Dear design office,

We need a programmable robot kit on two tracks for children from eight years. It should drive about, close two arms on a light object, raise its upper body, show expressions on its face and play sounds. Children program it from keys on the robot or from a phone.

We plan 50,000 a year. It is a middle-priced toy, so the cost of each piece matters. We are a toy moulder with our own moulding hall. Metal we can only buy, or cut to length and send out for plating, and our line has no time for hand fitting or adjustment. We can solder, press, glue and grease there. The family does the rest with a small cross-head screwdriver.

The test object is an empty drinks can, 66 mm across and 115 mm high, picked up from the floor. The hands should also take round objects from 50 to 75 mm, and hold 100 g. The body rises 20 mm in at most 3 seconds. The robot keeps its grip and height with the power off, and drives at 0.1 m/s or more.

In every position it stays within 320 mm long, 200 mm wide and 320 mm high. With cells it weighs at most 1.1 kg. It must stand nose down on a 10 degree ramp with 100 g in its hands.

It runs on ordinary household cells. Toy rules apply: the cells are reached only with a tool, and whatever fastens their cover stays with the cover. The hands may not squeeze with more than 12 N each, and the body must leave room for a finger when it comes down. If a driven part is blocked, nothing may break or overheat.

Kind regards,
Product manager, construction toys

The designer's answer:

## What the can and the child ask for

Coordinates are x to the robot's left, y astern and z up from the floor.

- **Holding 100 g.** The weight is 1 N. With friction of 0.5 on two hands, each must press with 1 / (2 × 0.5) = 1 N.
- **Lifting.** Torso, head, arms and load come to about 0.6 kg, or 6 N. I allow 10 N with friction in the guide.
- **Turning on the spot.** This is the tracks' hardest duty, estimated at 0.1 N m a side on a grippy floor.
- **Tipping.** A load ahead of the tracks pulls the robot on to its nose, so the heavy pieces belong at the tail.

Four motors are needed: two for the tracks, one for the lift and one for the grip. At this price they share one gear module.

## Choices that shape the robot

| Question | Chosen | Alternative | Why it loses |
|---|---|---|---|
| Raising the body | Pinion climbing a rack on a fixed column, 12 mm/s | A 5 mm lead screw on the same module | 38.6 rpm × 5 mm = 3.2 mm/s, so 21 mm takes 6.5 s |
| Closing the arms | Two opposite screws push the arms' rear ends | Module geared straight to both pivots | 0.06 N m / 2 / 100 mm = 0.3 N a hand; 1 N is needed |
| Place of the cells | Upright across the tail, at y 119 | Midway between front and rear axles, at y 45 | 92 g moved 74 mm shifts the balance 6 mm forward; the tipping angle drops from 13 to just under 10 degrees |

## One gear module, four times

A bought 130-size motor drives a worm and two spur stages: 24 × (30/10) × (36/10) = 259 : 1. At 10,000 rpm the output makes 38.6 rpm. With 34% efficiency, 0.7 mN m × 259 × 0.34 gives 0.06 N m.

The worm's lead is 1.57 mm on a 5 mm pitch diameter, an angle of 5.7 degrees. Friction of 0.15 corresponds to 8.5 degrees, so the worm holds without current.

The module's output drives a sprung star through a 3 mm square steel rod. The star ratchets in a notched drum, at 0.075 N m for the lift, about 0.03 N m for the grip and 0.135 N m for the tracks. The rod is the only metal piece we make, and it is cut to length.

## Tracks without a tensioner

The rear wheel drives. Its 31 ribs at 6.47 mm pitch move the belt 201 mm a turn, so the robot runs at 201 × 38.6 / 60 = 129 mm/s. The track clutch's 0.135 N m covers the 0.1 N m turn and the belt's own 0.02 N m, but if it strays by 40%, as the grip's may, it slips at 0.08 N m. The weakest clutches must be tried, and their notches deepened if they slip. That turn exceeds the rated 0.06 N m, but stays under the 0.16 N m available at the current limit.

The TPE belt has 71 pairs of lugs and is stretched about 1% over its wheels. That gives about 3 N of tension with no adjuster. TPE slackens with time, so an aged belt is to be tried, and moulded shorter if it skips. A ring round each wheel runs between the two rows of lugs and keeps the belt on. The base's axle bearings reach inside the wheels to x 61, and the belt's middle is at x 62.4, so the axles carry little bending.

## A lift that cannot trap a finger

The column is 20 × 10 mm, and its foot is caught between the base halves. The gear frame slides on it with 0.25 to 0.4 mm of play at each face. At the top of the 21 mm stroke, 48 mm of guide is still engaged.

The clutch turns the transfer gear at 2 : 1, and its 12-tooth pinion has a 6 mm pitch radius. That gives 0.06 × 2 / 0.006 = 20 N, or about 15 N after losses, against the 10 N needed. The clutch limits the lift to about 24 N.

At its lowest, the waist stands about 13 mm above the deck. Toy practice wants a 12 mm rod to pass, and play and moulding can eat into the gap, so the frame's lower stop keeps 1 mm in hand. That costs 1 mm of stroke, and the hands take the can 1 mm higher. The frame's tail stays in the deck's opening even at the top, so no hole opens there.

## Hands that close together

One gear turns a right-hand and a left-hand screw, each with 5 mm lead. Two bars move outward and swing the arms about upright pivots. The levers are 36 mm to the bar and 100 mm to the can.

At the module's rated load each bar would push 10 N, and the palm would press with 10 × 36 / 100 = 3.6 N. With notches like the lift's, the clutch would let a bar give 17 N and the palm 6 N. This assumes that friction takes two thirds: without it, a bar would give 2π × 0.075 / 0.005 / 2 = 47 N. The worst place is the thumb pad, 64 mm from the pivot: 17 × 36 / 64 = 9.6 N sideways. If only one hand meets something, its bar takes both shares, 34 N, and its thumb would press with 19 N, where 12 N is allowed.

The grip's clutch gear therefore has notches 0.43 mm deep, against the lift's 0.65 mm. The star's noses give way by 0.38 mm and not 0.6 mm, and the flatter flanks, with their friction, resist two thirds as much: 0.075 × 0.38 / 0.6 × 2 / 3 = about 0.03 N m. That leaves 19 × 0.03 / 0.075 = 7.6 N at that thumb, and 3.6 × 0.03 / 0.06 = 1.8 N at the palms. Either may stray by 40% with grease and moulding, to 10.6 N and 1.1 N, and the thumb's force rises further if the screws run freer. The notches' depth is to be tested before release, as fingers depend on it.

A fork in the back shell and the torso's side wall guide each bar, so a load on the hand does not bend the screw. Soft pads line the fingers and thumb. Each arm is one open ABS shell with 1.6 mm walls, ribbed inside.

## Pieces and how they are made

| Pieces | Material | Process and what it asks |
|---|---|---|
| Base, head, bezel, chest plate | White ABS | Injection moulding; draft, lapped seams |
| Torso, arms, push bars | Dark ABS | Injection moulding; slides for the torso's lugs and humps |
| Wheels, column, gear frame, module cases, baffle, battery tray and lid | ABS | Injection moulding |
| Worm, middle gear, transfer and screw gears, grip screws, clutch stars, arm pins, plain axles | Acetal | Injection moulding; worm and pins split along their axis |
| Worm wheel, output gear, clutch gears, drive axles | PA6 | Injection moulding; runs against acetal |
| Tracks, finger inserts | TPE | Injection moulding; belt stripped off its core |
| Ears, wheel caps | TPU | Injection moulding; barbs stripped out of the mould |
| Keypad | Silicone | Pressed in a shut mould |
| Face window; diffuser | Tinted PC; opal PET | Injection moulding; die cutting |
| Drive rods | Mild steel | Sawn square bar, zinc plated |
| Main and face boards | FR4 | Etched and populated |

Motors, gear pins, screws, speaker, radio, connectors, contacts and cells are bought.

## Cells, current and leads

Eight AAA cells form two banks of four, 6 V each, with a 1.2 A strap fuse a bank. Each motor is limited to 0.5 A. The controller reads the current and stops the drives after two seconds of overload. The grip's clutch ratchets at half the rated load, which does not show as overload, so that motor stops when its timed move ends. Twelve LEDs make the face. A Bluetooth module on the main board, beside the keypad, takes programs from the phone. It is bought with its antenna, so we need not tune one, but the board must have no copper under the antenna.

All leads but the speaker's leave through notches in the seams and plug in from outside once the shells are shut. Those from base to torso hang in a bow that is slack over the whole lift.

The battery lid hooks in below and closes with one captive M3 screw in a brass insert.

## Building and opening it

1. The line builds the motor modules, boards, speaker and battery contacts, and greases gears, clutches and bores.
2. The gear frame closes round gears and column; the torso closes round frame and neck.
3. The arms go on with four snap pins.
4. The base halves close round the column's foot, the track modules and the battery tray.
5. Leads are plugged in, wheels screwed on, belts stretched over and cells fitted.

Wheel screws lie under soft caps that can be prised out.

## Check against the brief

| Target | Verdict |
|---|---|
| 320 × 200 × 320 mm | Met: about 280 × 175 × 290, hands open and body up |
| 1.1 kg | To be tested: budget 850 g, but the pieces add up to nearer 970 g |
| 20 mm in 3 s | Met: 21 mm in 1.7 s |
| 0.1 m/s | Met: 0.13 m/s |
| Objects of 50 to 75 mm | Met for the opening: palms go from about 45 to 95 mm apart; the hold at both sizes to be tested |
| Hold 100 g | Not shown: 1.8 N a hand against 1 N with the weaker grip clutch, but 1.1 N if it strays; the pads' friction to be measured, and a grippier TPE chosen if it is under 0.5 |
| Can from the floor | To be tested: the hands take it high, with the top finger row on its taper |
| Hold with power off | Met by calculation; creep under shaking to be tested |
| 10 degree ramp | Estimated at 13 degrees; to be tested |
| 12 N squeeze | Open: 7.6 N at the thumb if one hand alone is blocked, and 10.6 N if the clutch strays by 40%, but freer screws could pass 12 N; clutch and squeeze to be tested, and the notches made shallower if it does |
| Room for a finger | Met by calculation: about 13 mm for a child's finger, 1 mm more than the rod needs |
| Blocked drive | Open: clutches are meant to slip at 0.135 N m or less, with 17 MPa in the last teeth, and the current limit holds a stiffer one to 0.16 N m and 20 MPa; the teeth's fatigue to be worked out, heating to be tested |
| Cells behind a tool | Met: captive screw |
| Keys, phone, face, sounds | Keypad, speaker and radio are drawn, the boards' circuits are not; all to be tested |
| Screwdriver assembly | Met by the joints; to be tried with families |
| No hand fitting | Met: nothing needs adjusting |
| Piece cost | Not costed: pieces and moulds to be priced for 50,000 a year before release |

These weak spots remain:

- The grip clutch protects against a blocked motor, but not against a child forcing the hands apart, because friction in the screws resists being driven back. Pull tests must show which piece gives first, and it must part without a sharp edge.
- A can standing too far ahead is pinched by the fingertips and not drawn in. I have to ask you whether the child may be left to drive closer.
- Moves are timed, as there are no position sensors.
- The belt is moulded in the shape it has on its wheels. Its corners cost an estimated 0.02 N m of drive as they travel round.
- The torso front needs a costly mould with several slides.

The model below does not have this yet:

- Whatever the pull tests ask of the arms: release waits for it.
- The boards' controller, motor drivers, amplifier, key switches and LEDs, and the control software.

design.py (build123d, millimetres) builds the pieces and their assembly, and ends with product, the parts list, where each made piece names the folder of its shop programs. Its other words: bodies: what moves as one, the first standing still; joins: how the copies of a body hold; joints: a tree, each at 0 in the pose drawn; stops: copies that meet at the end of a range; loops: pins that close a linkage; couples: gears, screws, belts and cables; rolls: how it runs on the floor; cables: drawn only; order: each copy with the way it comes from, and how far; show: about six seconds of the product at work; along: threaded on before the wire is fixed; limbs: a latch, tab or flap that bends as part of its piece; yearly: how many are made in a year; spec: the ratings, loads, sizes and flows of such a product; drives: what moves each axis; tools: tool points with their payload. Part 1 of 4:

FILE: design.py
"""A tracked, programmable robot kit with a lifting torso and two gripping arms."""

import math
from functools import cache

from build123d import *


SIDE, FRONT, PLAN = Plane.YZ, Plane.XZ, Plane.XY  # sketches read (y, z), (x, z) and (x, y)
LEFT, RIGHT, AHEAD, ASTERN, UP, DOWN = (1, 0, 0), (-1, 0, 0), (0, -1, 0), (0, 1, 0), (0, 0, 1), (0, 0, -1)
STANDING = (Align.CENTER, Align.CENTER, Align.MIN)

# Mouldings
WALL = 1.8
DRAFT = 1.5  # outer faces
RIB_DRAFT = 0.6  # ribs, bosses and bores
RELIEF = 0.6  # height of raised panels
GROOVE = 0.4  # depth of panel lines
PLAY = 0.25  # between mouldings that slide
BARB = 0.25  # how far a soft plug's barbs stand over its hole
KNURL_FIT = 0.02  # on a knurled shaft's plain shank
SCREW_PILOT, SCREW_CLEAR, BOSS_D, WELL_D = 2.1, 2.9, 5.6, 5.8  # for 2.6 screws
SMALL_PILOT, SMALL_CLEAR, SMALL_BOSS = 1.7, 2.4, 4.6  # for 2.2 screws
RIVET_D = 3.8  # imitation screw heads
LEAD_IN = 0.4  # chamfers on bores, sockets and shaft ends
LAP_H, LAP_PLAY = 1.2, 0.08  # the step by which two shells overlap at their seam
NEST_H, NEST_D = 2, 5.6  # a screw's boss enters a collar on the other half

# Tracks and wheels
RIB_PITCH = 6.47  # of ribs and lugs alike, on the neutral line of the stretched belt
FRONT_AXLE, REAR_AXLE, IDLER_AXLE = (-5, 47.1), (95, 33.8), (58, 89)
FRONT_RIBS, REAR_RIBS, IDLER_RIBS, LUGS = 44, 31, 15, 71
TRACK_X, TRACK_W, BELT_T, TREAD_H, LUG_H = 46.4, 32, 1.5, 2, 1.6
NEUTRAL = 1  # the belt bends about a line so far out from its inner face
STRETCH = 0.7  # the ribs stand so far out of the belt's free line: 1% and 3 N of tension
FRONT_R, REAR_R, IDLER_R = (ribs * RIB_PITCH / math.tau - NEUTRAL - STRETCH for ribs in (FRONT_RIBS, REAR_RIBS, IDLER_RIBS))
RING_W, RING_PLAY = 2, 0.4  # a ring round each wheel guides the belt between its two rows of lugs
TREADS, BELT_DRAFT = 36, 0.5
RIM_X, RIM_W = TRACK_X + TRACK_W + 0.2, 2.8
AXLE_D, AXLE_FLANGE_X, BEARING_END, AXLE_END = 7.4, 41.2, 61, 72
CAP_X, CAP_D = 83, 7.6
IDLER_CAP_X, IDLER_CAP_D, IDLER_CAP_H = 82.5, 7, 1.5  # the tip of the small cone on an idler

# Base
BASE_HALF, BASE_WALL, DECK_Z = 43, 1.6, 103
BASE_LOBES = ((-5, 50, 38), (119, 16, 6), (119, 71, 6), (58, 88, 11))  # y, z and radius
BASE_DECK = ((0, -25, 84), (0, -12, DECK_Z), (0, 44, DECK_Z), (0, 62, 93), (0, 62, 76), (0, -20, 76),
             (41, -22, 84), (41, -10, 102), (41, 43, 102), (41, 60, 92), (41, 60, 78), (41, -18, 78))
BASE_BAND = ((0, -24, 88), (0, -39, 78), (0, -47, 58), (0, -47, 40), (0, -10, 40), (0, -10, 84),
             (21, -23, 87), (21, -38, 77), (21, -46, 58), (21, -46, 41), (24, -20, 84), (24, -41, 58), (24, -41, 42))
BASE_APRON = ((0, -48, 47), (0, -47, 28), (0, -34, 13), (0, -10, 13), (0, -10, 49),
              (22, -47, 46), (22, -46, 28), (22, -33.5, 14), (28, -41, 46), (28, -40, 28), (28, -29, 15), (28, -11, 15), (28, -11, 47))
BASE_BUMP = ((-13, 95.5, 6.5), (-19, 86, 5))  # the rounded hump ahead of the column
BASE_BUMP_HALF = 20
NOSE_BOSS, NOSE_BOSS_D, NOSE_BOSS_HALF = (-42.5, 17.5), 8.4, 15
NOSE_COLLAR_D, NOSE_COLLAR_HALF = 9.8, 2.4
BASE_SCREWS = ((-22, 70), (44, 72), (100, 68), (20, 26))
LEAD_SLOT_Y, LEAD_SLOT_HALF = 76, 5.6  # the leads of tracks and cells leave by the seam

# Column and lift
COLUMN_HALF, COLUMN_Y, COLUMN_FOOT, COLUMN_TOP = 10, (-5, 5), 66, 188
SHELF_Y, SHELF_Z = (-10, 9), (68.2, 70.2)  # the beam in the base that holds the column's foot
LIFT_RANGE = (-7, 14)  # at its lowest the waist stands 13 above the deck: room for a finger
RACK_X, RACK_Z = (-7.4, -3.9), (144, 178)  # clear of the lift's other gears at full side play
FRAME_X = (COLUMN_HALF + 0.3, COLUMN_HALF + 0.3 + WALL)  # the gear frame's cheeks
TAIL_Y, TAIL_Z = (7, 30), 85  # the part of the frame that dips into the base

# Torso: half the corners of each faceted block
SPLIT_Y, WAIST_Z, COLLAR_Z = 22, 123, 213
TORSO_RIM = ((47, SPLIT_Y, 211), (54.5, SPLIT_Y, 204), (54.5, SPLIT_Y, 173), (46, SPLIT_Y, 165))
BELLY_RIM = ((49, SPLIT_Y, 176), (46, SPLIT_Y, 144), (38, SPLIT_Y, WAIST_Z))
COLLAR_RIM = ((24, SPLIT_Y, COLLAR_Z), (29, SPLIT_Y, 208), (29, SPLIT_Y, 196))
TORSO_CHEST = (*TORSO_RIM, (47, -37.6, 189), (45, -37.6, 168), (47, -27.6, 200), (46.4, -16, 205), (46, -5, 208), (53, -32, 189), (53, -26, 196), (53.6, -5, 202), (53, -32, 175))
TORSO_BELLY = (*BELLY_RIM, (43, -37.4, 168), (43, -36, 174), (40, -29.6, 144.4), (40, -28, 141), (36, -14, 124))
TORSO_COLLAR = (*COLLAR_RIM, (22, -27, 206), (23, -12, 210.5), (27, -27, 201), (27, -27, 197))
TORSO_LEDGE = ((50, SPLIT_Y, 149), (50, SPLIT_Y, 143), (40, SPLIT_Y, 154), (40, SPLIT_Y, 138), (42, -28, 146), (42, -28, 144), (46, -20, 148), (46, -20, 144), (36, -28, 149), (36, -27, 142))
TORSO_BUCKLE = ((13, -34, 141), (10.6, -19.8, 124.4), (17, -27, 141.5), (13.4, -12, 124.2), (18, -10, 142))
BUCKLE_POCKET, BUCKLE_WALL = ((7.2, 136), (6.2, 126.8)), 1.4  # it reaches down to the belly's skin
YOKE_RIM = ((46, SPLIT_Y, 212.4), (50, SPLIT_Y, 207), (46, SPLIT_Y, 200))
TORSO_YOKE = (*YOKE_RIM, (45.4, 15, 212.2), (46.4, 9, 208.8), (46, 9, 201))
HUMP, HUMP_R, HUMP_L, HUMP_TILT = (36.2, -9, 201.4), 9.6, 15, 17  # half an egg on each shoulder
HUMP_BLOCK = ((35, -20.4, 202), (40.6, -20.4, 202), (35.4, -19.8, 207.9), (40.2, -19.8, 207.9), (35, -13, 208.8), (40.6, -13, 208.8), (34.6, -13, 202), (41, -13, 202))
SCOOP, SCOOP_Z = ((0, -19.5), (4, -18), (6.2, -14), (6.8, -9), (7, 12), (0, 12)), 200.2  # cores a hump, as radius and y
BACK_CHEST = (*TORSO_RIM, (45, 35, 210), (52, 35, 203), (52, 35, 175), (44, 35, 167))
BACK_BELLY = (*BELLY_RIM, (47, 35, 175), (44, 35, 145), (36, 35, 123.4))
BACK_COLLAR = (*COLLAR_RIM, (23, 35, 212.4), (28, 35, 207.5), (28, 35, 197))
BACK_YOKE = (*YOKE_RIM, (44, 35, 211.6), (48, 35, 206), (44, 35, 201))
BACK_Y = 60
BACKPACK = ((42, 30, 207), (42, 30, 150), (32, 30, 124), (39, BACK_Y, 206), (39, BACK_Y, 152), (28, BACK_Y, 124.8))
UPPER_SCREW, LOWER_SCREW = (21, 201), (20, 130)
TORSO_SCREWS = ((UPPER_SCREW, SPLIT_Y - 2), (LOWER_SCREW, 10))  # each with the y at which the front shell's post ends
NECK_HALF, NECK_Y = 7, (17, 29)
BAR_GUIDE_X, BAR_PLAY = (40.2, 42.6), 0.15  # a fork and the side wall carry each push bar, and spare its screw
LEAD_NOTCH_X = 29  # the leads of lift and grip leave by the seam, under the waist

# Chest plate
PLATE_WINGS = ((52, -29, 202), (52, -39.6, 190), (52, -39.6, 168), (52, -31, 142), (54, -20, 204), (54, -20, 140))
PLATE_STEP = ((25, -30, 207), (21.5, -42, 190), (20, -42, 164), (16.5, -33.7, 138), (28, -26, 207), (24, -26, 165), (19.5, -26, 137))
PLATE_KEEL = ((14, -41.5, 205), (13, -48.5, 197), (9.5, -45, 165), (7.2, -39.1, 138), (20, -30, 208.5), (19, -41, 192), (16, -40, 165), (12.5, -33, 137), (21, -26, 208.6), (14, -26, 136))
PLATE_OUTLINE = ((26.5, 209.5), (27, 202), (32, 201.5), (33, 199), (45.5, 199), (45.5, 201), (48, 201), (47.5, 190), (43.5, 188), (42, 171), (45, 168.5), (43, 167), (39.3, 145), (18, 144.5), (13, 142.6))
PLATE_BACK_Y = -28.5
PLATE_PEG, PEG_D, PEG_END = (33, 172), 3, 34.3
PLATE_SCREW, PLATE_SEAT = (34, 184), 32.8

# Arms: corners of the left one
ARM_WALL = 1.6
PIVOT, PIVOT_Z = (57, -14), 158
BAR_PIN_X, BAR_Z = 65, 190
PIN_D, EYE_T, FORK_T, FORK_R = 3, 4, 2.4, 3.6
PIN_END_D, PIN_BARB_D, PIN_PLAY = 2.5, 3.2, 0.06  # a snap pin's split end: its barbs pass the eye freely, and catch behind the far lug
PIN_STEP, PIN_GRIP, PIN_TIP, PIN_SLIT = FORK_T + EYE_T + 0.6, 2 * FORK_T + EYE_T + 1.1, 2.2, (1, 7.6)  # lengths under its head, of its nose, and its slit's width and depth
ARM_RIM = ((69, 60), (69, 15), (63, 5), (63, -60))  # the open side of shoulder and upper arm, in plan
ARM_CREST = ((68, 201), (51, 221))  # the rim leans in over the shoulder, as (x, z)
SHOULDER_FIN = ((61, -3.3, 209.3), (76.4, -1.3, 207.8), (73, 9.7, 215.3), (52, 12.5, 220.9), (52, 16, 220), (71, 15, 213.4), (76.4, 16, 201), (60, 26, 203),
                (60, -3.3, 194), (76.4, -1.3, 194), (76.4, 16, 194), (60, 26, 194))
SHOULDER = ((61, -3.3, 209.3), (76.4, -1.3, 207.8), (76.6, -18.8, 188.3), (61, -21.2, 188), (62, -28.2, 172.6), (75, -23.8, 178.1), (62, -6, 163), (75, -5, 166),
            (62, 30.4, 180.4), (62, 30.4, 200), (71, 30, 182), (71, 30, 197), (76.6, 18, 182), (76.4, 18, 198), (62, 14, 208))
SCALE, SCALE_RISE = ((59, 0), (69.5, 0.5), (76.6, 0.1), (77.8, -0.9), (78, -6.5), (59, -6.5)), (0.4, 1.1)  # a scale's section, as x and height; how far its top and its foot stand out
SIDE_PLATE, SIDE_PLATE_X = ((-3.2, 200, 3.2), (-20, 170.4, 5.2), (-15.4, 164.4, 5), (-12.6, 163.8, 4), (6, 180, 3.2), (2, 199, 3.2)), 80  # y, z and radius
SIDE_LINE = ((-17.6, 178), (-20.2, 173.6), (-18.8, 169.6), (-14.2, 165), (-10, 168.4))  # a panel line on the side plate
SHOULDER_PLATE = ((82.1, 0, 202.2), (84, -7.4, 185.1), (85.2, 3, 174.8), (83.7, 13, 187.7), (82.2, 5, 201),  # its studded face
                  (76, -0.4, 204.4), (76, 10, 206.6), (76, 20, 187), (76, 4, 166), (78, -7.6, 164.2), (78, -18.6, 175.4),
                  (60, -0.4, 204.4), (60, 10, 206.6), (60, 20, 187), (60, 4, 166), (60, -7.6, 164.2), (60, -18.6, 175.4))
STUDS, STUD_D = ((-0.4, 198.8, 2), (0.2, 194.6, 4), (-1.4, 189.8, 4), (-3.2, 185.4, 3)), 1.5  # rows: y and z of the first, and the count
STUD_STEP = (2.6, -2.7)
UPPER_ARM, UPPER_ARM_X = ((-32.2, 152.4, 6.6), (-35, 143, 4), (-23.6, 140.4, 4.4), (-0.5, 168, 4), (-15.4, 176.6, 6)), 73.6  # y, z and radius
MUSCLE, MUSCLE_TILT, MUSCLE_R, MUSCLE_W = (60.2, -23.4, 157.4), 55, 18, 11.6  # the ribbed boss on the upper arm is a slice of a wheel
MUSCLE_RIBS, MUSCLE_PITCH = 6, 1.5
MUSCLE_LINE = ((-36, 152), (-27.4, 143.2), (-24.6, 142.8), (-22.6, 144.4))
# Elbow and forearm: across, along and above their own sloping planes
ELBOW_AT, ELBOW_TILT, FOREARM_AT, FOREARM_TILT, ARM_ROLL = (70, -44.7, 143.3), 42, (70, -55, 138), 32, 2
ELBOW_R, ELBOW_W, ELBOW_CHAMFER = 12.4, (-13.6, -2.2), 0.9  # the drum between the cheeks of the clevis
CLEVIS = ((-0.2, 0, 4.5), (-20, -3.4, 5), (-20, -14, 2), (-0.4, -12, 2))  # a cheek, as circles
ELBOW_PIN_D = 4.6
ELBOW_POCKET = ((4.9, -2.4), (12, -2.4), (12, -12), (3.6, -12))  # open between clevis and drum
ELBOW_NOTCH = ((-16, 1.8), (-5.4, 2.4), (-7.4, 7), (-7.4, 16), (-16, 16))
FOREARM_RIM = ((-7, 30), (-7, 22.4), (-10.4, 18.8), (-12.2, 14.4), (-11.8, 9.6), (-10.8, 5.6), (-13.9, -2.4), (-13.4, -12.8), (-14.7, -22.3), (-19.7, -24.7), (-22, -34.8), (-23, -41), (-31, -44))
FOREARM = ((-22, 9.4, 0), (3.4, 0.3, 0), (0.2, -21, 0), (-6.6, -36.4, 0), (-28, -39.2, 0), (-7, -37.8, -1.4), (-28, -40.6, -1.4),
           (-22, 9.4, -19), (2.4, 0.6, -19), (1.6, -25, -19), (-6.2, -41.8, -19), (-28, -44.6, -19))
VENT_BLOCK = ((-14, -36.5, -2.8), (-3.2, -35.4, -4), (5.5, -22.9, -5), (5.4, -6.8, -5), (2, -0.6, -4.6), (-14, 2, -2.8),
              (-14, -41, -17), (-1.8, -40, -16.2), (7.3, -27.4, -16.4), (6.2, -8.4, -16.4), (2, -1, -16.4), (-14, 1.6, -17))
WEDGES = (((-2.4, -26.9, -0.7), (-1.3, -24.3, -0.7), (0.9, -28.3, -4.6), (2.8, -25.6, -4.8), (-3.8, -29.4, -4.6), (-1.2, -23.4, -4.8)),
          ((1.5, -11.6, -0.7), (1.9, -9, -0.7), (4.5, -13.4, -5), (4.9, -10.4, -5), (0.8, -14, -5), (1.6, -8.4, -5)))
ARMOUR, ARMOUR_H, BEVEL = ((-18, 6.6), (-3.2, 2), (0.9, -1.8), (1.6, -7), (-0.7, -20.7), (-5.2, -30.8), (-9, -34.8), (-13.2, -35.8), (-27, -35.4), (-27, -20)), 1.3, 36
ARMOUR_PANELS = (((-9.6, -4.2), (-9, 1.9), (-3.9, 0.2), (-0.8, -2.8), (-0.4, -7.2)),
                 ((-10, -16.4), (-2.8, -18.6), (-3.6, -23), (-8.2, -32.2), (-12.8, -33.9), (-19, -33.6), (-18.6, -27.6), (-12, -24.6)))
ARMOUR_SCREWS = ((-6.6, -1.2), (-3, -4.2), (-6.6, -20.4), (-15.8, -31))
DIMPLES, DIMPLE_STEPS = (-8.4, -6.5), ((3, -0.95), (0.05, -3.9))  # the first of three by three
DIMPLE_D, DIMPLE_DEPTH = 0.7, 0.6  # at its floor
VENT = ((-82.6, 115), (-72.9, 120.2), (-70.4, 109.6), (-80.2, 104.2))  # the louvred plate on the cuff, as (y, z)
VENT_FIELD = ((-80.4, 113.8), (-73.9, 117.2), (-72.1, 109.9), (-78.6, 106.2))
LOUVRE, LOUVRE_STEP = ((-77.3, 114.7), (-75.6, 107.9)), (1.3, 0.7)
WRIST, WRIST_Z = ((45.6, -92, 10.3), (50, -83, 5.6), (20, -83, 6.4), (20, -92, 11)), (96, 111)  # x, y and radius
WRIST_CAP, WRIST_CAP_Z = ((47.6, -94.6, 5.4), (46, -89, 5), (20, -89, 5.8), (20, -100, 4), (40, -99.6, 3.6)), (93.6, 113.5)
WRIST_MARK = ((45.6, -97.4), (46, -92.6), (50.2, -93.4))
WRIST_LINK = ((34, -91, 114.6), (57.4, -90.2, 114), (60.4, -83.6, 115.6), (60.4, -77, 115.6), (34, -83.6, 116.3), (34, -77, 116.3), (59.4, -88.4, 111.4), (61, -84.4, 112.6),
              (34, -87.6, 98.2), (57.6, -87, 98.8), (59.4, -85.4, 99.4), (61, -80.4, 100), (58, -77, 98.8), (34, -77, 98.2))
WRIST_PAD = ((57, -90), (60, -88), (62.2, -79), (57, -79))  # the face of its three ribs, in plan
WRIST_RIB, WRIST_RIB_STEP, WRIST_RIB_W = ((-86.8, 109.4), (-80, 112)), (0.9, -3.9), 3.4  # the first of three
PALM = ((33, -97, 120), (33, -97, 87), (33, -111, 120.6), (33, -111, 86.4), (41, -99, 118), (41, -99, 89), (43.5, -103, 119), (43.5, -103, 88), (43.5, -110, 119.6), (43.5, -110, 87.4))
HAND_RIM = ((44, -70), (41, -86), (33.5, -98), (37, -109.5), (37, -124), (27.8, -138.2), (26.4, -144), (20, -153))  # the open side of wrist and hand, in plan
FINGER_Z, FINGER_PITCH = 103.5, 12.8
FINGER = ((34, -104, 4.4), (34, -127, 4.4), (24, -144.2, 3.7), (43.5, -106, 3.4), (42.4, -126.6, 3.4), (28.2, -144.2, 3.2))  # x, y and half the height
THUMB = ((33.5, -98), (31, -91), (16.4, -79.4))  # its edge, which carries the insert
THUMB_BACK, THUMB_HALF = -77.8, 4
ARM_RIB_T = 1.5  # at the root
ARM_RIBS = (((-84, 120.5), (-66, 108.5), (-66, 130), (-53, 116.5)),  # zigzags inside forearm and upper arm, as (y, z)
            ((-35.5, 132), (-37.4, 151), (-14, 143)), ((-26, 172), (3, 166.5), (-15, 193), (17, 175)))
ELBOW_TIES, TIE_EDGE = (((-30.2, 138), (-12.6, 154)), ((-37.8, 145.6), (-19, 161.6))), 63.2  # two straight ribs, as (y, z), and the x of their free edge
INSERT_T, TAB_Y, TAB_D, TAB_FLAG = 1.9, -114.5, 3, (43.7, 44.5)
PAD_HALF, PAD_ROUND = 4.3, 1.5
FINGER_PADS = (((32.7, -100.4, 2.6), (35.3, -108, 2.6)), ((35.2, -112.2, 2.4), (35.2, -120.8, 2.4)), ((35.1, -125.3, 2.8), (25.5, -140.8, 3.3)))  # x, y and radius: heel, middle and tip
THUMB_PADS = (((27.8, -91.4, 2.2), (30.8, -97.6, 1.8)), ((15.4, -80.6, 2.6), (26.4, -88.8, 2.2)))
CAN, CAN_D, CAN_H = (0, -114, 43), 66, 115

# Head: y from the face, z from its middle
HEAD = Location((0, -41, 240), (4, 0, 0))  # it nods a little
BEZEL_DEPTH = 5
HEAD_BLOCKS = (
    ((0, 0, 23.6), (0, 24, 28.4), (0, 52, 28.4), (0, 70, 25), (0, 70, -12), (0, 52, -24), (0, 0, -29.6),
     (22, 0, 23), (22, 24, 27.4), (22, 52, 27.4), (29, 0, 20.6), (29, 24, 25.2), (29, 52, 25.2), (26, 69, 22),
     (34, 0, 12), (35.5, 24, 15), (35.5, 50, 15), (34, 0, -17), (35.5, 24, -13), (35, 48, -11), (28, 68, -6), (18, 0, -29), (20, 50, -23)),  # skull
    ((0, 60, 25), (0, 92, 22), (0, 100, 16), (0, 102, 3), (0, 80, -9), (0, 60, -10),
     (22, 60, 24), (22, 90, 21), (26, 61, 19), (26, 97, 15), (26, 100, 3), (25, 79, -8), (26, 61, -8)),  # tail
)
BEZEL_BLOCKS = (
    ((22, 0, 23.4), (29.5, 0, 21), (33.5, 0, 12), (33.5, 0, -17.5), (18, 0, -29), (22.3, 5, 24.8), (30, 5, 22.2), (34.8, 5, 12.5), (34.8, 5, -17.5), (18.5, 5, -29.8)),  # frame
    ((32, -0.6, 13), (36, -0.6, 10.5), (36, -0.6, -7), (32, -0.6, -10), (33, 5, 14), (37.2, 5, 11), (37.2, 5, -7.6), (33, 5, -11), (37.1, 3, 10.9), (37.1, 3, -7.5)),  # cheeks
    ((11, -3, 22), (10, -3, 15), (14, 1, 23), (14, 1, 14)),  # brow
    ((20, -1.2, 23.6), (19, -1.2, 19.8), (22, 0.5, 23.9), (22, 5, 25.4), (22, 1, 18.6)),  # crown
    ((31, 0, -19), (16, -5, -28.4), (17.5, 1, -29), (31.5, 1, -18.5)),  # jaw
    ((10.3, -1.5, -17.6), (9.7, -7.6, -28), (13, 1, -17), (12.5, -3, -28.8), (13, 1, -29)),  # chin
)
WINDOW = ((9, 16), (16, 13.4), (29, 13.6), (29.3, 9.3), (33, 7), (33, -5), (29, -8.6), (27.5, -16), (21, -18.4), (12.5, -18.4), (11, -16.8))
PANE_T, FILM_T = 1.2, 0.25
GLAZING = WALL + PANE_T + FILM_T  # the back of the diffuser
FACE_RIVETS = ((27, 16.8), (25.5, -20.4))
FACE_SCREWS, BAFFLE_Y, TAB_X, TAB_HALF = ((0, 19.6), (0, -23)), 14, 32.3, 8
BAFFLE_BOX = ((28.8, 16.6), (28.8, -15.6), (26.8, -17.3), (-26.8, -17.3), (-28.8, -15.6), (-28.8, 16.6))
EYE, EYE_D = (18.7, 0.5), 13
MOUTH_PITCH = 9  # of its LEDs
CROWN_HALF = 22  # the raised band over the skull
EAR, EAR_R, EAR_X = (34, 4), 13.5, 38.5
EAR_H, EAR_DRAFT, EAR_ROUND, EAR_DISH = 6.6, 2, 2.4, 10.2  # the disc's height, its side's lean, its edge's radius, and the radius of its sunk dome
FIN_BLEND, FIN_REAR, FIN_TIP = (20, -41), 13.6, (2.6, 162)  # from the disc's rear: a blend and the tip as radius and angle, and the straight between them
FIN_WAY, FIN_FALL, FIN_TIP_H = 43, (2, 39.5), 2.6
FIN_BACK = ((9, 0), (28, 0), (26.4, -6.6), (21, -9.2), (9.4, -9.2))  # the part that lies on the skull: up, and out from the disc's seat
FIN_POCKET = ((5, 13.2), (15.6, 19.4), (20.6, 19.4), (11.2, 8.6))  # cores it
EAR_SEAT, EAR_KEY = 6.7, (34, 12.5)
HEAD_SCREWS = (EAR, (72, 5))
NECK_BARREL, NECK_R, NECK_W = (21, 215), 12, 10

# Motor module: the output on z, the motor toward -x
FINE, COARSE = 0.5, 1  # gear modules
PRESSURE = math.radians(20)
SHIFT = 0.3  # on pinions; their wheels have as much less
WORM_D, WORM_L = 5, 8.5
WORM_WHEEL_Z, FINE_PINION_Z, MIDDLE_Z, OUTPUT_Z = 24, 10, 30, 36
MIDDLE_AT = (-FINE * (FINE_PINION_Z + OUTPUT_Z) / 2, 0)
WORM_WHEEL_WAY = 150
WORM_WHEEL_AT = tuple(Vector(MIDDLE_AT) + Vector(FINE * (FINE_PINION_Z + MIDDLE_Z) / 2, 0).rotate(Axis.Z, WORM_WHEEL_WAY))[:2]
MOTOR_AT = (-27.5, WORM_WHEEL_AT[1] - (FINE * WORM_WHEEL_Z + WORM_D) / 2)
MODULE_RATIO, MOTOR_RPM = WORM_WHEEL_Z * MIDDLE_Z * OUTPUT_Z / FINE_PINION_Z ** 2, 10000  # under load
CASE_HALF, CASE_WALL, NOSE_R = 11.7, 1.5, 11.4
CASE_OUTLINE = ((0, NOSE_R), (-18, 13.5), (-25, 13.5), (-29.5, 8.5), (-29.5, 6), (-58, 6), (-58, -13), (-18, -13), (0, -NOSE_R))
CASE_EARS, CASE_PEGS, CASE_SCREW = ((-34, 9.6), (-44, 9.6)), ((-22, -10), (-8.6, 10.4)), (-21, -15.5)
EAR_T, HUB_D, PILOT_D = 1.5, 6.6, 9.4
ROD_AF, ROD_L = 3, 20  # square bar
MOTOR_D, MOTOR_FLATS, MOTOR_L, MOTOR_BOSS, MOTOR_SHAFT, TERMINAL_X = 20.1, 15.1, 25, 6.1, 2, 6.6  # FA-130 outline
END_BOSS, END_BOSS_L, SHAFT_FRONT, SHAFT_REAR = 10, 2.3, 9.5, 3.5  # FA-130: the end cap's boss, and the shaft's two ends
CAPACITOR_AT = (0, 6.3, -MOTOR_L - 2.7)  # beside that boss

# Gear frame
PINION_Z, WHEEL_Z = 12, 24  # the lift's gears
CENTRES = COARSE * (PINION_Z + WHEEL_Z) / 2
GRIP_Z = (PINION_Z + WHEEL_Z) // 2  # both of the grip's gears
TRANSFER = (-18.8, 158)
LIFT_CLUTCH = (TRANSFER[0], TRANSFER[1] + CENTRES)
SCREW_AXIS, GRIP_WAY = (SPLIT_Y, BAR_Z), -57
GRIP_CLUTCH = tuple(Vector(SCREW_AXIS) + Vector(CENTRES, 0).rotate(Axis.Z, GRIP_WAY))[:2]
LIFT_SLOPE, GRIP_SLOPE = 25, 30  # how the two modules lie
DRUM_D, DRUM_FLOOR, DRUM_MOUTH = 22, 3.6, 9.8  # the four slip clutches
# Count, inner and outer radius of the notches. Greased, the lift's clutch ratchets at 0.075 N m, the grip's at about 0.03 N m and the tracks' at 0.135 N m.
LIFT_NOTCHES, GRIP_NOTCHES, TRACK_NOTCHES = (18, 9, 9.65), (18, 9.22, 9.65), (20, 8.9, 9.65)
SPRING_R, SPRING_T, SPRING_Z, NOSE_TIP, NOSE_FLANK = 7.5, 1.5, (3.8, 9.6), 9.6, 35  # the star's spring arms, and their noses
TRACK_CLUTCH_X = AXLE_FLANGE_X + DRUM_FLOOR - BASE_WALL  # where a track's clutch star has its origin
TRACK_MOTOR_X = TRACK_CLUTCH_X - FRAME_X[1] - CASE_HALF  # mid-plane of the track modules
LEAD, SCREW_D, SCREW_ROOT, SCREW_END = 5, 7, 4.4, 41
GRIP_RANGE = (-5.9, 3.6)  # travel of the left push bar: the palms 95 to 45 apart
BAR_START, BAR_HALF = FRAME_X[1] - GRIP_RANGE[0], 5.3  # with the hands open, the bars meet the frame's cheeks
BAR_STOP = 52.5 - GRIP_RANGE[1]  # with the hands shut, a lug meets the torso's wall
FRAME_OUTLINE = ((TAIL_Y[0], TAIL_Z), (TAIL_Y[1], TAIL_Z), (TAIL_Y[1], 142), (41, 158), (41, 182), (30, 205), (-8, 205), (-28, 186), (-28, 152), (-11, 126), (TAIL_Y[0], 126))
FRAME_SCREWS = ((-12.5, 194), (16, 147))

# Electrics
BOARD_W, BOARD_H, BOARD_T = 70, 44, 1.6
BOARD_Z, BOARD_Y = 173.5, 50.2  # its middle, and its inner face
BOARD_HOLES = ((-31, -18), (31, -18), (-31, 18), (31, 18))
KEY_PITCH, KEY_D, KEY_H = 11, 7, 5.1
KEYS = tuple((i * KEY_PITCH, j * KEY_PITCH + 2) for j in (1, 0, -1) for i in (-1, 0, 1))
POWER_SWITCH = (25, 4)
RADIO = (-27.6, 0)  # beside the keypad
SPEAKER_Z, SPEAKER_D = 141.5, 28
SOCKET_V = 17.8  # how far the sockets' pins lie from the main board's middle
MOTOR_SOCKETS = {"left": (-14.5, -SOCKET_V), "right": (14.5, -SOCKET_V), "lift": (-23, -SOCKET_V), "grip": (23, -SOCKET_V)}  # plugged from outside
BATTERY_SOCKET = (26.5, -9.5)  # likewise
FACE_SOCKET_U, FACE_SOCKET = -5, (5, 3)
FACE_BOARD_W, FACE_BOARD_H, FACE_BOARD_HOLES = 56, 32, ((-24.4, -12.4), (24.4, -12.4))
CELL_D, CELL_L, CELL_PITCH, CELLS = 10.3, 44.3, 10.8, 8  # AAA, IEC R03
TRAY_L, TRAY_W, TRAY_H, LID_T = 90, 52, 12.8, 1.6
TRAY_Y, TRAY_Z = 125.1, 43.5  # the tray stands across the tail of the base, where its cells balance a load in the hands
RAIL_H, RAIL_Z = 2.5, (4, 6)  # the tray's rails, in the base's side walls
LID_SCREW_X, LID_BOSS_D = TRAY_W / 2 + 4.3, 7.6
HOOK_Y, HOOK_W, HOOK_H = 20, 8, 3.2  # two tongues of the lid, under bridges on the tray
LID_THREAD, LID_NECK, LID_SCREW_L, INSERT_D, INSERT_L = 3, 2.2, 10, 4, 4  # a captive M3 screw in a brass insert
INSERT_Z = LID_SCREW_L - LID_T - INSERT_L - 0.2
WIRE_D, PINCH = 1.2, 0.2  # slots that relieve a lead are so much narrower
COMB_Y, COMB_XS = 0.5, (-2.6, 0, 2.6, 5.2)  # holds the tray's four leads
FUSE_L, FUSE_W, FUSE_T = 22, 5, 1


# Sketches and features that many pieces use

def both(points):
    """The points and their mirror images across the middle."""
    return (*points, *((-p[0], *p[1:]) for p in reversed(points)))


def rect(u0, u1, v0, v1):
    return ((u0, v0), (u1, v0), (u1, v1), (u0, v1))


def stroke(a, b, width):
    """The outline of a straight line from a to b."""
    across = (Vector(b) - Vector(a)).normalized().rotate(Axis.Z, 90) * width / 2
    return tuple(tuple(p)[:2] for p in (Vector(a) - across, Vector(b) - across, Vector(b) + across, Vector(a) + across))


def hexagon(flats):
    return tuple(tuple(Vector(flats / math.sqrt(3), 0).rotate(Axis.Z, 60 * k))[:2] for k in range(6))


def square(flats):
    return rect(-flats / 2, flats / 2, -flats / 2, flats / 2)


def zigzag(count, root, tip):
    """A ring of V teeth, with a tip on +x."""
    return tuple(tuple(Vector(root if k % 2 else tip, 0).rotate(Axis.Z, 180 * k / count))[:2] for k in range(2 * count))


def shrunk(outline, by):
    """The outline with every side moved in."""
    points = [Vector(p) for p in outline]
    turn = math.copysign(90, sum(a.cross(b).Z for a, b in zip(points, points[1:] + points[:1])))
    inward = [(b - a).normalized().rotate(Axis.Z, turn) for a, b in zip(points, points[1:] + points[:1])]
    return [tuple(p + (m + n) * by / (1 + m.dot(n)))[:2] for p, m, n in zip(points, inward[-1:] + inward, inward)]


def slope(length, draft):
    return abs(length) * math.tan(math.radians(draft))


def prism(plane, start, end, outline, draft=0):
    """An outline extruded from one offset of the plane to another; draft narrows it toward the end."""
    with BuildPart() as feature:
        with BuildSketch(plane.offset(start)):
            Polygon(*outline, align=None)
        if draft:
            with BuildSketch(plane.offset(end)):
                Polygon(*shrunk(outline, slope(end - start, draft)), align=None)
            loft(ruled=True)
        else:
            extrude(amount=end - start, dir=plane.z_dir)
    return feature.solid()


def peg(plane, start, end, at, d, draft=0):
    """A round post or hole from one offset of the plane to another; draft narrows it toward the end."""
    foot = Plane(plane.from_local_coords((*at, start)), plane.x_dir, plane.z_dir * math.copysign(1, end - start))
    with BuildPart() as feature:
        with Locations(foot):
            if draft:
                Cone(d / 2, d / 2 - slope(end - start, draft), abs(end - start), align=STANDING)
            else:
                Cylinder(d / 2, abs(end - start), align=STANDING)
    return feature.solid()


def pilot(plane, mouth, end, at, d=SCREW_PILOT):
    """The hole that a screw cuts its thread in."""
    return peg(plane, mouth, end, at, d, RIB_DRAFT)


def rounded_prism(plane, start, end, outline, radius, draft):
    """A drafted prism whose corners are rounded."""
    with BuildPart() as feature:
        for offset, by in ((start, 0), (end, slope(end - start, draft))):
            with BuildSketch(plane.offset(offset)) as sketch:
                Polygon(*shrunk(outline, by), align=None)
                fillet(sketch.vertices(), radius)
        loft(ruled=True)
    return feature.solid()


def lines(plane, start, end, points, width):
    """The prisms along a polyline."""
    return [prism(plane, start, end, stroke(a, b, width)) for a, b in zip(points, points[1:])] + [peg(plane, start, end, at, 1.2 * width) for at in points[1:-1]]


def shifted(points, step, count=1):
    return tuple(tuple(value + count * by for value, by in zip(point, step)) for point in points)


def lead_in(plane, mouth, way, at, d, size=LEAD_IN):
    """The chamfer at the mouth of a bore that runs on along the plane's normal (1) or against it (-1)."""
    return peg(plane, mouth, mouth + way * (size + 0.2), at, d + 2 * size, 45)


def socket_lead_in(mouth, way, outline, size=LEAD_IN):
    """The same for a square or hexagon socket along z."""
    return prism(PLAN, mouth, mouth + way * (size + 0.2), shrunk(outline, -size), 45)


def tipped(post, *ways):
    """A post with a chamfer on each end that points one of these ways."""
    for way in ways:
        post = post.chamfer(LEAD_IN, None, post.faces().sort_by(Axis((0, 0, 0), way))[-1].edges())
    return post


def seam_slab(body, seam, inset, depth):
    """A shell's outline at its seam, moved in and extruded along the seam's normal."""
    return [Solid.extrude(face, seam.z_dir * depth) for face in section(body(inset), seam, mode=Mode.PRIVATE).faces()]


def lip(body, seam, wall):
    """The inner half of a wall, carried on across the seam."""
    return list(fused(seam_slab(body, seam, wall / 2, -LAP_H)).cut(*seam_slab(body, seam, wall, -LAP_H)).solids())


def rebate(body, seam, wall, way=1):
    """The room for the other shell's lip."""
    return seam_slab(body, seam, wall / 2 - LAP_PLAY, way * (LAP_H + 0.15))


def nest(side, at):
    """What stands on the seam's end of a screw's boss: the right half's collar takes the left half's spigot."""
    if side > 0:
        return tipped(peg(SIDE, 0, NEST_H + 0.5, at, NEST_D), RIGHT)
    return peg(SIDE, 0, -NEST_H, at, WELL_D + 2.8, RIB_DRAFT) - peg(SIDE, 0, -NEST_H, at, NEST_D + 0.1, -1)


def barbs(hole, count=3, pitch=1.8):
    """The outside of a soft plug, as (radius, height) from its tip up to z = 0."""
    neck, crest = hole / 2 - 0.15, hole / 2 + BARB
    tooth = ((neck, -0.3), (crest, 0.3), (crest, 1.2), (neck, 1.4))
    return [(r, z - k * pitch) for k in range(count, 0, -1) for r, z in tooth] + [(neck, 0)]


def turned(profile, plane=PLAN, arc=360):
    """A profile of (radius, height) revolved about the plane's normal."""
    with BuildPart() as feature:
        with BuildSketch(Plane(plane.origin, plane.x_dir, -plane.y_dir)):
            Polygon(*profile, align=None)
        revolve(axis=Axis(plane.origin, plane.z_dir), revolution_arc=arc)
    return feature.solid()


def fused(solids):
    first, *rest = solids
    return first.fuse(*rest).clean() if rest else first


def tangents(circles):
    """Directions from each circle's centre to the point where a belt leaves it, taken anticlockwise."""
    pairs = zip(circles, circles[1:] + circles[:1])
    return [math.atan2(b[1] - a[1], b[0] - a[0]) - math.acos((a[2] - b[2]) / math.dist(a[:2], b[:2])) for a, b in pairs]


def belt_line(plane, at, circles, grow=0):
    """The taut line round circles (u, v, radius)."""
    ways, edges = tangents(circles), []

    def spot(circle, way):
        return plane.from_local_coords((circle[0] + (circle[2] + grow) * math.cos(way), circle[1] + (circle[2] + grow) * math.sin(way), at))

    for k, circle in enumerate(circles):
        come, go = ways[k - 1], ways[k]
        edges.append(Edge.make_three_point_arc(spot(circle, come), spot(circle, come + (go - come) % math.tau / 2), spot(circle, go)))
        edges.append(Edge.make_line(spot(circle, go), spot(circles[(k + 1) % len(circles)], go)))
    return Wire(edges)


def lobed(plane, circles, *rows):
    """A body round circles, lofted through rows of (offset, growth)."""
    return Solid.make_loft([belt_line(plane, at, circles, grow) for at, grow in rows], ruled=True)


@cache
def facet_planes(corners, pull, mirrored):
    """The facets over a block's corners, each with draft along the pull; its back reaches into what it stands on."""
    pull, normals, lean = Vector(pull), [], math.radians(DRAFT)
    corners = both(corners) if mirrored else corners
    with BuildPart() as hull:
        ConvexPolyhedron(corners)
    for face in sorted(hull.faces(), key=lambda f: (-round(f.area, 2), round(f.center().Y, 2), round(f.center().Z, 2))):
        n = face.normal_at()
        if mirrored:
            n = Vector(abs(n.X) * (abs(n.X) > 0.04), n.Y, n.Z).normalized()
        if -0.6 < n.dot(pull) < math.sin(lean):
            n = (n - pull * n.dot(pull)).normalized() * math.cos(lean) + pull * math.sin(lean)
        if all(n.get_angle(m) > 7 for m in normals):
            normals.append(n)
    normals += [Vector(-n.X, n.Y, n.Z) for n in normals if mirrored and n.X]
    return [(n, max(n.dot(Vector(c)) for c in corners) + 2 * WALL * (n.dot(pull) <= -0.6)) for n in normals]


def facets(corners, pull, inset=0, mirrored=False):
    """A faceted block: a blank with one cut for each facet, all moved in by inset."""
    block = Solid.make_box(800, 800, 800, Plane((-400, -400, -400)))
    for normal, distance in facet_planes(corners, pull, mirrored):
        block = block.split(Plane(normal * (distance - inset), z_dir=normal), Keep.BOTTOM)
    return block


def raised(body, outlines, height=RELIEF):
    """Panels that stand on a shell's skin where the given prisms pass through it."""
    return list(Compound(Compound(fused(outlines).solids()).intersect(body(-height)).solids()).cut(body(WALL / 2)).solids())


def sunk(body, outlines, depth=GROOVE):
    """Cutters for lines and recesses in a shell's skin."""
    return list(Compound(fused(outlines).solids()).cut(body(depth)).solids())


def crosses(plane, start, end, places):
    """The slots of imitation screw heads."""
    return [fused([prism(plane, start, end, stroke((u - 0.85, v - way), (u + 0.85, v + way), 0.6)) for way in (-0.85, 0.85)]) for u, v in places]


def involute(module, teeth, shift=0):
    """A gear's outline, with a tooth on +x and a quarter of a module of backlash to the pair."""
    pitch = module * teeth / 2
    base, tip, root = pitch * math.cos(PRESSURE), pitch + module * (0.9 + shift), pitch - module * (1.15 - shift)
    low, edges = max(base, root), []

    def flank(r, tooth, side):
        roll = math.acos(min(base / r, 1))
        half = (math.pi / 2 + 2 * shift * math.tan(PRESSURE) - 0.12) / teeth + math.tan(PRESSURE) - PRESSURE - math.tan(roll) + roll
        return Vector(r, 0).rotate(Axis.Z, 360 * tooth / teeth + side * math.degrees(half))

    for k in range(teeth):
        for side in (-1, 1):
            edges.append(Edge.make_three_point_arc(*(flank(r, k, side) for r in (root, (low + tip) / 2, tip))))
        edges += [Edge.make_line(flank(tip, k, -1), flank(tip, k, 1)), Edge.make_line(flank(root, k, 1), flank(root, k + 1, -1))]
    return Face(Wire(edges))


def toothed(module, teeth, shift, z0, z1):
    with BuildPart() as feature:
        with BuildSketch(PLAN.offset(z0)):
            add(involute(module, teeth, shift))
        extrude(amount=z1 - z0, dir=(0, 0, 1))
    return feature.solid()


def thread(root_d, tip_d, lead, land, flank, z0, z1, hand=1):
    """A single-start screw along z. Its crest, land wide, crosses +x at z = 0."""
    crest, side = 180 * land / lead, 360 * slope((tip_d - root_d) / 2, flank) / lead

    def spot(part, angle):
        return Vector((tip_d + (root_d - tip_d) * part) / 2, 0).rotate(Axis.Z, angle)

    edges = [Edge.make_three_point_arc(spot(0, -crest), spot(0, 0), spot(0, crest)), Edge.make_three_point_arc(spot(1, crest + side), spot(1, 180), spot(1, -crest - side))]
    edges += [Edge.make_spline([spot(k / 6, way * (crest + side * k / 6)) for k in range(7)]) for way in (1, -1)]
    section = Pos(0, 0, z0) * Rot(0, 0, hand * 360 * z0 / lead) * Face(Wire(edges))
    steps = math.ceil(2 * (z1 - z0) / lead)
    rise = (z1 - z0) / steps
    twist = hand * 360 * rise / lead
    turn = Solid.extrude_linear_with_rotation(section, (0, 0, z0), (0, 0, rise), twist)
    low, *flanks, high = turn.faces().sort_by(Axis.Z)
    places = [Pos(0, 0, k * rise) * Rot(0, 0, k * twist) for k in range(steps)]
    return Solid(Shell([low, *(place * face for place in places for face in flanks), places[-1] * high])).fix()


def mounted(plane, offset, at, turn=0, way=1):
    """The place of a round piece whose z lies along the plane's normal, or against it."""
    return Location(plane) * Pos(*at, offset) * Rot(0, 0, turn) * Rot(90 - 90 * way, 0, 0)


def ears_of(place):
    """Where a module's two ears lie, seen from the side."""
    return [tuple((place * Pos(*ear)).position)[1:] for ear in CASE_EARS]


TRACK_MODULES = {side: mounted(SIDE, side * TRACK_MOTOR_X, REAR_AXLE, 0, side) for side in (1, -1)}
FRAME_MODULES = {1: mounted(SIDE, FRAME_X[1] + CASE_HALF, LIFT_CLUTCH, 180 - LIFT_SLOPE, -1), -1: mounted(SIDE, -FRAME_X[1] - CASE_HALF, GRIP_CLUTCH, GRIP_SLOPE)}


# Base, wheels and tracks

@cache
def base_body(inset=0):
    """The left half's outside, or with an inset its inside."""
    lobes = lobed(SIDE, BASE_LOBES, (-4, slope(4, DRAFT) - inset), (BASE_HALF - 2 - inset * 0.4, -slope(BASE_HALF - 2, DRAFT) - inset), (BASE_HALF - inset, -3 - inset * 0.4))
    bump = lobed(SIDE, BASE_BUMP, (-4, 0.1 - inset), (BASE_BUMP_HALF - 1.5 - inset * 0.4, -0.5 - inset), (BASE_BUMP_HALF - inset, -2 - inset * 0.4))
    return fused([lobes, bump, *(facets(block, LEFT, inset) for block in (BASE_DECK, BASE_BAND, BASE_APRON))])

def screw_well(floor, top, at, plane=SIDE):
    """The recess that a screw's head lies in."""
    return peg(plane, floor, top, at, WELL_D, -RIB_DRAFT)


def screw_tower(tip, top, at, plane=SIDE):
    """The boss round a screw's recess."""
    return peg(plane, tip, top, at, WELL_D + 2.8, -RIB_DRAFT)


def base_wells(side):
    """Recesses that open to the outside: the screws go in from the right."""
    floor = 2 if side < 0 else 9
    return [screw_well(floor, BASE_HALF + 1, at) for at in BASE_SCREWS] + [peg(SIDE, floor, NOSE_BOSS_HALF + 1, NOSE_BOSS, 5.4, -RIB_DRAFT)] * (side < 0)


def seam_hole(side, at, depth=7.5):
    """A screw passes through the right half and cuts its thread in the left one."""
    return pilot(SIDE, 0, depth, at) if side > 0 else peg(SIDE, 0, 3, at, SCREW_CLEAR)


def seam_tower(side, top, at):
    """The boss of a screw that joins a left and a right half."""
    return screw_tower(NEST_H + 0.2 if side > 0 else 0, top, at)


def tray_openings():
    """For the battery tray with its rails, its hooks and the boss of its screw.."""
    half, rail, rear = TRAY_W / 2 + 0.1, TRAY_W / 2 + RAIL_H + 0.1, TRAY_Y + LID_T + 1
    upper = ((rear, half), (TRAY_Y - RAIL_Z[0] + 0.1, half), (TRAY_Y - RAIL_Z[0] + 0.1, rail), (TRAY_Y - RAIL_Z[1] - 0.1, rail), (TRAY_Y - RAIL_Z[1] - 0.1, half), (TRAY_Y - TRAY_H - 0.1, half))
    outline = [(y, TRAY_Z + z) for y, z in upper] + [(y, TRAY_Z - z) for y, z in reversed(upper)]
    return [prism(SIDE, BASE_HALF + 1, -2, outline, -RIB_DRAFT),
            prism(SIDE, HOOK_Y + HOOK_W / 2 + 2.2, -2, rect(TRAY_Y - RAIL_Z[0], rear, TRAY_Z - half - HOOK_H - 0.4, TRAY_Z), -RIB_DRAFT),
            prism(SIDE, LID_BOSS_D / 2 + 0.2, -2, rect(TRAY_Y - LID_SCREW_L - 0.4, rear, TRAY_Z, TRAY_Z + LID_SCREW_X + 8), -RIB_DRAFT)]


def base_openings():
    """For the column, the gear frame's tail, the leads and the battery tray."""
    return [prism(SIDE, COLUMN_HALF + 0.1, -2, rect(COLUMN_Y[0] - 0.1, COLUMN_Y[1] + 0.1, COLUMN_FOOT, DECK_Z + 2), -RIB_DRAFT),
            prism(SIDE, FRAME_X[1] + 0.4, -2, rect(TAIL_Y[0] - 0.3, TAIL_Y[1] + 0.4, DECK_Z - 6, DECK_Z + 2), -RIB_DRAFT),
            prism(SIDE, LEAD_SLOT_HALF, -2, rect(LEAD_SLOT_Y - WIRE_D / 2, LEAD_SLOT_Y + WIRE_D / 2, 88, DECK_Z), -2), *tray_openings()]


def module_cradle():
    """Half a ring that centres a track module's round end on its axle.."""
    mouth, bore = TRACK_MOTOR_X + CASE_HALF - 4, NOSE_R + 0.1
    profile = ((bore + LEAD_IN, mouth), (bore + 1.3, mouth), (bore + 1.5, BASE_HALF - 1), (bore - 0.15, BASE_HALF - 1), (bore, mouth + LEAD_IN))
    return turned(profile, Plane((0, *REAR_AXLE), DOWN, LEFT), 180)


def base_half(side):
    """A half of the base, drawn as the left one."""
    inner, axles = BASE_HALF - BASE_WALL, (FRONT_AXLE, REAR_AXLE, IDLER_AXLE)
    y, z = NOSE_BOSS
    with BuildPart() as half:
        add(base_body())
        add([lobed(SIDE, ((y, z, d / 2), (y + 6, z + 5, d / 2)), (-2, 0), (end, -slope(end + 2, 1))) for d, end in ((NOSE_BOSS_D, NOSE_BOSS_HALF), (NOSE_COLLAR_D, NOSE_COLLAR_HALF))])
        add(base_body(BASE_WALL), mode=Mode.SUBTRACT)
        add([peg(SIDE, inner + 0.5, BEARING_END, at, 12.6, 2.5) for at in axles])  # axle bearings
        add([seam_tower(side, inner + 0.5, at) for at in BASE_SCREWS])
        add(prism(SIDE, inner + 0.5, 0, rect(*SHELF_Y, SHELF_Z[0] - 0.3, SHELF_Z[1] + 0.3), RIB_DRAFT))
        add([prism(SIDE, inner + 0.5, 0, rect(y - 1.1, y + 1.1, SHELF_Z[0] - 6, SHELF_Z[1] + 5.5), RIB_DRAFT) for y in SHELF_Y])
        ears = ears_of(TRACK_MODULES[side])
        add([peg(SIDE, TRACK_MOTOR_X + EAR_T, inner + 0.5, at, BOSS_D - 0.4, -RIB_DRAFT) for at in ears])
        add(module_cradle())
        split(bisect_by=SIDE, keep=Keep.TOP)
        if side > 0:
            add(fused(rebate(base_body, SIDE, BASE_WALL)).cut(base_body(BASE_WALL + 1)).solids(), mode=Mode.SUBTRACT)
        else:
            add(lip(base_body, SIDE, BASE_WALL))
        add([nest(side, at) for at in BASE_SCREWS])
        add([pilot(SIDE, TRACK_MOTOR_X + EAR_T, inner - 5, at) for at in ears], mode=Mode.SUBTRACT)
        add([peg(SIDE, inner, BEARING_END + 1, at, AXLE_D + PLAY, RIB_DRAFT) for at in axles], mode=Mode.SUBTRACT)
        add([lead_in(SIDE, inner, 1, at, AXLE_D + PLAY) for at in axles], mode=Mode.SUBTRACT)
        add(base_wells(side), mode=Mode.SUBTRACT)
        add([seam_hole(side, at) for at in BASE_SCREWS] + [seam_hole(side, NOSE_BOSS, NOSE_BOSS_HALF - WALL)], mode=Mode.SUBTRACT)
        for opening in base_openings():
            add(opening, mode=Mode.SUBTRACT)
    return half.part


def make_base_left():
    return base_half(1)


def make_base_right():
    with BuildPart() as half:
        add(base_half(-1).mirror(SIDE))
    return half.part


def wheel_face(radius):
    """The domed face from rim to hub, as (radius, x)."""
    rim, top = radius, RIM_X + RIM_W
    edge = ((rim, RIM_X), (rim - 0.1, top - 0.6), (rim - 0.7, top))
    hub = ((6.6, CAP_X + 3.6), (5.8, CAP_X + 3.6), (5.4, CAP_X))
    if radius < 20:
        return (*edge, (rim - 2.8, top + 0.3), (rim - 3, top - 0.1), (rim - 3.8, top - 0.1), (rim - 4, top + 0.3), (4.4, top + 0.3), (IDLER_CAP_D / 2, IDLER_CAP_X))
    ring, dome = 0.62 * radius, 0.24 * radius + 3.5
    return (*edge, (ring + 0.6, top + 1.8), (ring, top + 1), (ring - 3.4, top + 1.2), (ring - 4, top + 2.2), (dome, top + 2.6), *hub)


def wheel_lines(rim):
    """Panel lines in a wheel's face: a ring with three steps near the rim, seams across the rim, and three round dishes by the hub."""
    top, ring, step = CAP_X + 5, 0.8 * rim, 0.9 * rim
    skin = turned(((0, top), (rim - 1, top), *((min(r, rim - 1), x - GROOVE) for r, x in wheel_face(rim)[2:-2]), (0, CAP_X + 3)))
    lines = []
    for k in range(3):
        turn = Rot(0, 0, 120 * k + 40)
        lines += [turn * Rot(0, 0, start) * turned(rect(r - 0.35, r + 0.35, RIM_X, top), arc=arc) for r, start, arc in ((ring, -46, 92), (step, 53, 14))]
        for way in (1, -1):
            ends = [tuple(Vector(r, 0).rotate(Axis.Z, 60 + way * angle))[:2] for r, angle in ((ring - 0.1, 14.6), (step + 0.1, 6.4))]
            lines.append(turn * prism(PLAN, RIM_X, top, stroke(*ends, 0.7)))
        lines.append(turn * prism(PLAN, RIM_X, top, rect(0.68 * rim, rim - 1.4, -0.35, 0.35)))
        lines.append(turn * Rot(0, 0, 85) * peg(PLAN, RIM_X, top, (0.5 * rim, 0), 0.24 * rim))
    return (fused(lines) & skin).solids()


def wheel(radius, ribs):
    """A ribbed drum with a closed face, crowned by its draft; its axis is z, with 0 at TRACK_X."""
    tip, start, middle, top = radius + STRETCH, TRACK_X + 0.6, TRACK_X + TRACK_W / 2, RIM_X + RIM_W
    drum, lean, hub = tip - LUG_H - 0.2, slope(TRACK_W / 2, RIB_DRAFT), 5.3
    rim, ring = drum - lean, (middle - RING_W / 2, middle + RING_W / 2)
    face = wheel_face(rim)
    inside = ((hub, top - 0.3), (0.62 * rim, top - 0.6), (0.8 * rim, top - 1.3)) if radius > 20 else ((hub, top - 1.4),)
    with BuildPart() as part:
        add(turned(((rim, start), (drum, ring[0]), (tip, ring[0]), (tip, ring[1]), (drum, ring[1]), *face, (0, face[-1][1]), (0, BEARING_END + 0.3), (hub - 0.4, BEARING_END + 0.3),
                    *inside, (rim - 1.75, top - 1.5), (rim - 1.35, start))))
        with PolarLocations(0, ribs):
            for root, end in zip(ring, (start, TRACK_X + TRACK_W)):
                add(prism(PLAN, root, end, rect(drum - 1, tip - 0.05, -0.95, 0.95), RIB_DRAFT))
        if radius > 20:
            add(wheel_lines(rim), mode=Mode.SUBTRACT)
            for outer, inner, arc, floor, first in ((0.52, 0.42, 50, top + 1.1, 40), (0.94, 0.86, 22, top - 0.1, 50)):  # pockets round the hub and the rim
                pocket = turned(rect(inner * rim, outer * rim, floor, CAP_X + 5), arc=arc)
                with PolarLocations(0, 3, first):
                    add(pocket, mode=Mode.SUBTRACT)
        else:
            with PolarLocations(0, 3, 40):
                add(turned(rect(0.46 * rim, 0.56 * rim, top, CAP_X + 5), arc=70), mode=Mode.SUBTRACT)
        add([prism(PLAN, BEARING_END, AXLE_END, axle_key(0.1), RIB_DRAFT), socket_lead_in(BEARING_END + 0.3, 1, axle_key(0.1), 0.6)], mode=Mode.SUBTRACT)
        add(peg(PLAN, AXLE_END + 1.6, CAP_X + 1, (0, 0), WELL_D, -RIB_DRAFT), mode=Mode.SUBTRACT)
        Cylinder(SCREW_CLEAR / 2, 4 * CAP_X, mode=Mode.SUBTRACT)
    with BuildPart() as centred:
        add(Pos(0, 0, -TRACK_X) * part.part)
    return centred.part


def make_front_wheel():
    return wheel(FRONT_R, FRONT_RIBS)


def make_rear_wheel():
    return wheel(REAR_R, REAR_RIBS)


def make_idler():
    return wheel(IDLER_R, IDLER_RIBS)


def make_hub_cap():
    """A soft plug over a wheel's screw."""
    plug = barbs(WELL_D + 0.15)
    with BuildPart() as cap:
        add(turned(((0, 0.9), (1.2, 0.9), (1.3, plug[0][1]), *plug, (CAP_D / 2, 0), (CAP_D / 2 - 0.1, 1.8), (2.4, 2.8), (0, 3))))
    return cap.part


def make_idler_cap():
    """A soft plug over an idler's screw. It tops off the cone, and has a dimple in its tip."""
    plug, top = barbs(WELL_D + 0.15), IDLER_CAP_H
    with BuildPart() as cap:
        add(turned(((0, 0), (1.2, 0), (1.3, plug[0][1]), *plug, (IDLER_CAP_D / 2, 0), (IDLER_CAP_D / 2 - 0.1, 0.6), (2.2, top), (1.2, top), (0.9, top - 0.3), (0, top - 0.3))))
    return cap.part


def axle_key(play=0):
    return hexagon(5.8 + play)


JOURNAL_L, AXLE_L = BEARING_END + 0.3 - AXLE_FLANGE_X, AXLE_END - AXLE_FLANGE_X


def axle_stub():
    """A journal, and a hexagon for the wheel."""
    return [peg(PLAN, 0, JOURNAL_L, (0, 0), AXLE_D, RIB_DRAFT), tipped(prism(PLAN, JOURNAL_L, AXLE_L, axle_key(), RIB_DRAFT), UP)]


def axle_bores(start):
    return [peg(PLAN, start, AXLE_L - 9, (0, 0), 3.2, RIB_DRAFT), pilot(PLAN, AXLE_L, AXLE_L - 9, (0, 0))]


def make_axle():
    """Of a front wheel or idler. Its tail meets the opposite axle's, which backs it as the wheel is screwed on.."""
    tail = 0.15 - AXLE_FLANGE_X
    with BuildPart() as axle:
        add(axle_stub())
        add([peg(PLAN, -1.6, 0, (0, 0), 10, 1), peg(PLAN, -1.6, tail, (0, 0), 8.4, 0.5)])
        add([peg(PLAN, tail, -1.6, (0, 0), 5.7, 0.5), *axle_bores(-1.6)], mode=Mode.SUBTRACT)
    return axle.part


def make_drive_axle():
    """Of a rear wheel, with the drum of its slip clutch and a bore for the star's spindle.."""
    inward = Pos(0, 0, TRACK_CLUTCH_X - AXLE_FLANGE_X) * Rot(180, 0, 0)
    with BuildPart() as axle:
        add(axle_stub())
        add(inward * peg(PLAN, DRUM_MOUTH, DRUM_FLOOR - BASE_WALL, (0, 0), DRUM_D, RIB_DRAFT))
        add(inward * drum_room(*TRACK_NOTCHES), mode=Mode.SUBTRACT)
        add([inward * peg(PLAN, DRUM_FLOOR, -SPINDLE_L - 0.5, (0, 0), SPINDLE_D + 0.3, RIB_DRAFT), inward * lead_in(PLAN, DRUM_FLOOR, -1, (0, 0), SPINDLE_D + 0.3)], mode=Mode.SUBTRACT)
        add(axle_bores(SPINDLE_L), mode=Mode.SUBTRACT)
    return axle.part


WHEELS = ((*FRONT_AXLE, FRONT_R), (*REAR_AXLE, REAR_R), (*IDLER_AXLE, IDLER_R))


@cache
def track_line():
    """The belt's neutral line."""
    return belt_line(PLAN, 0, WHEELS, NEUTRAL)
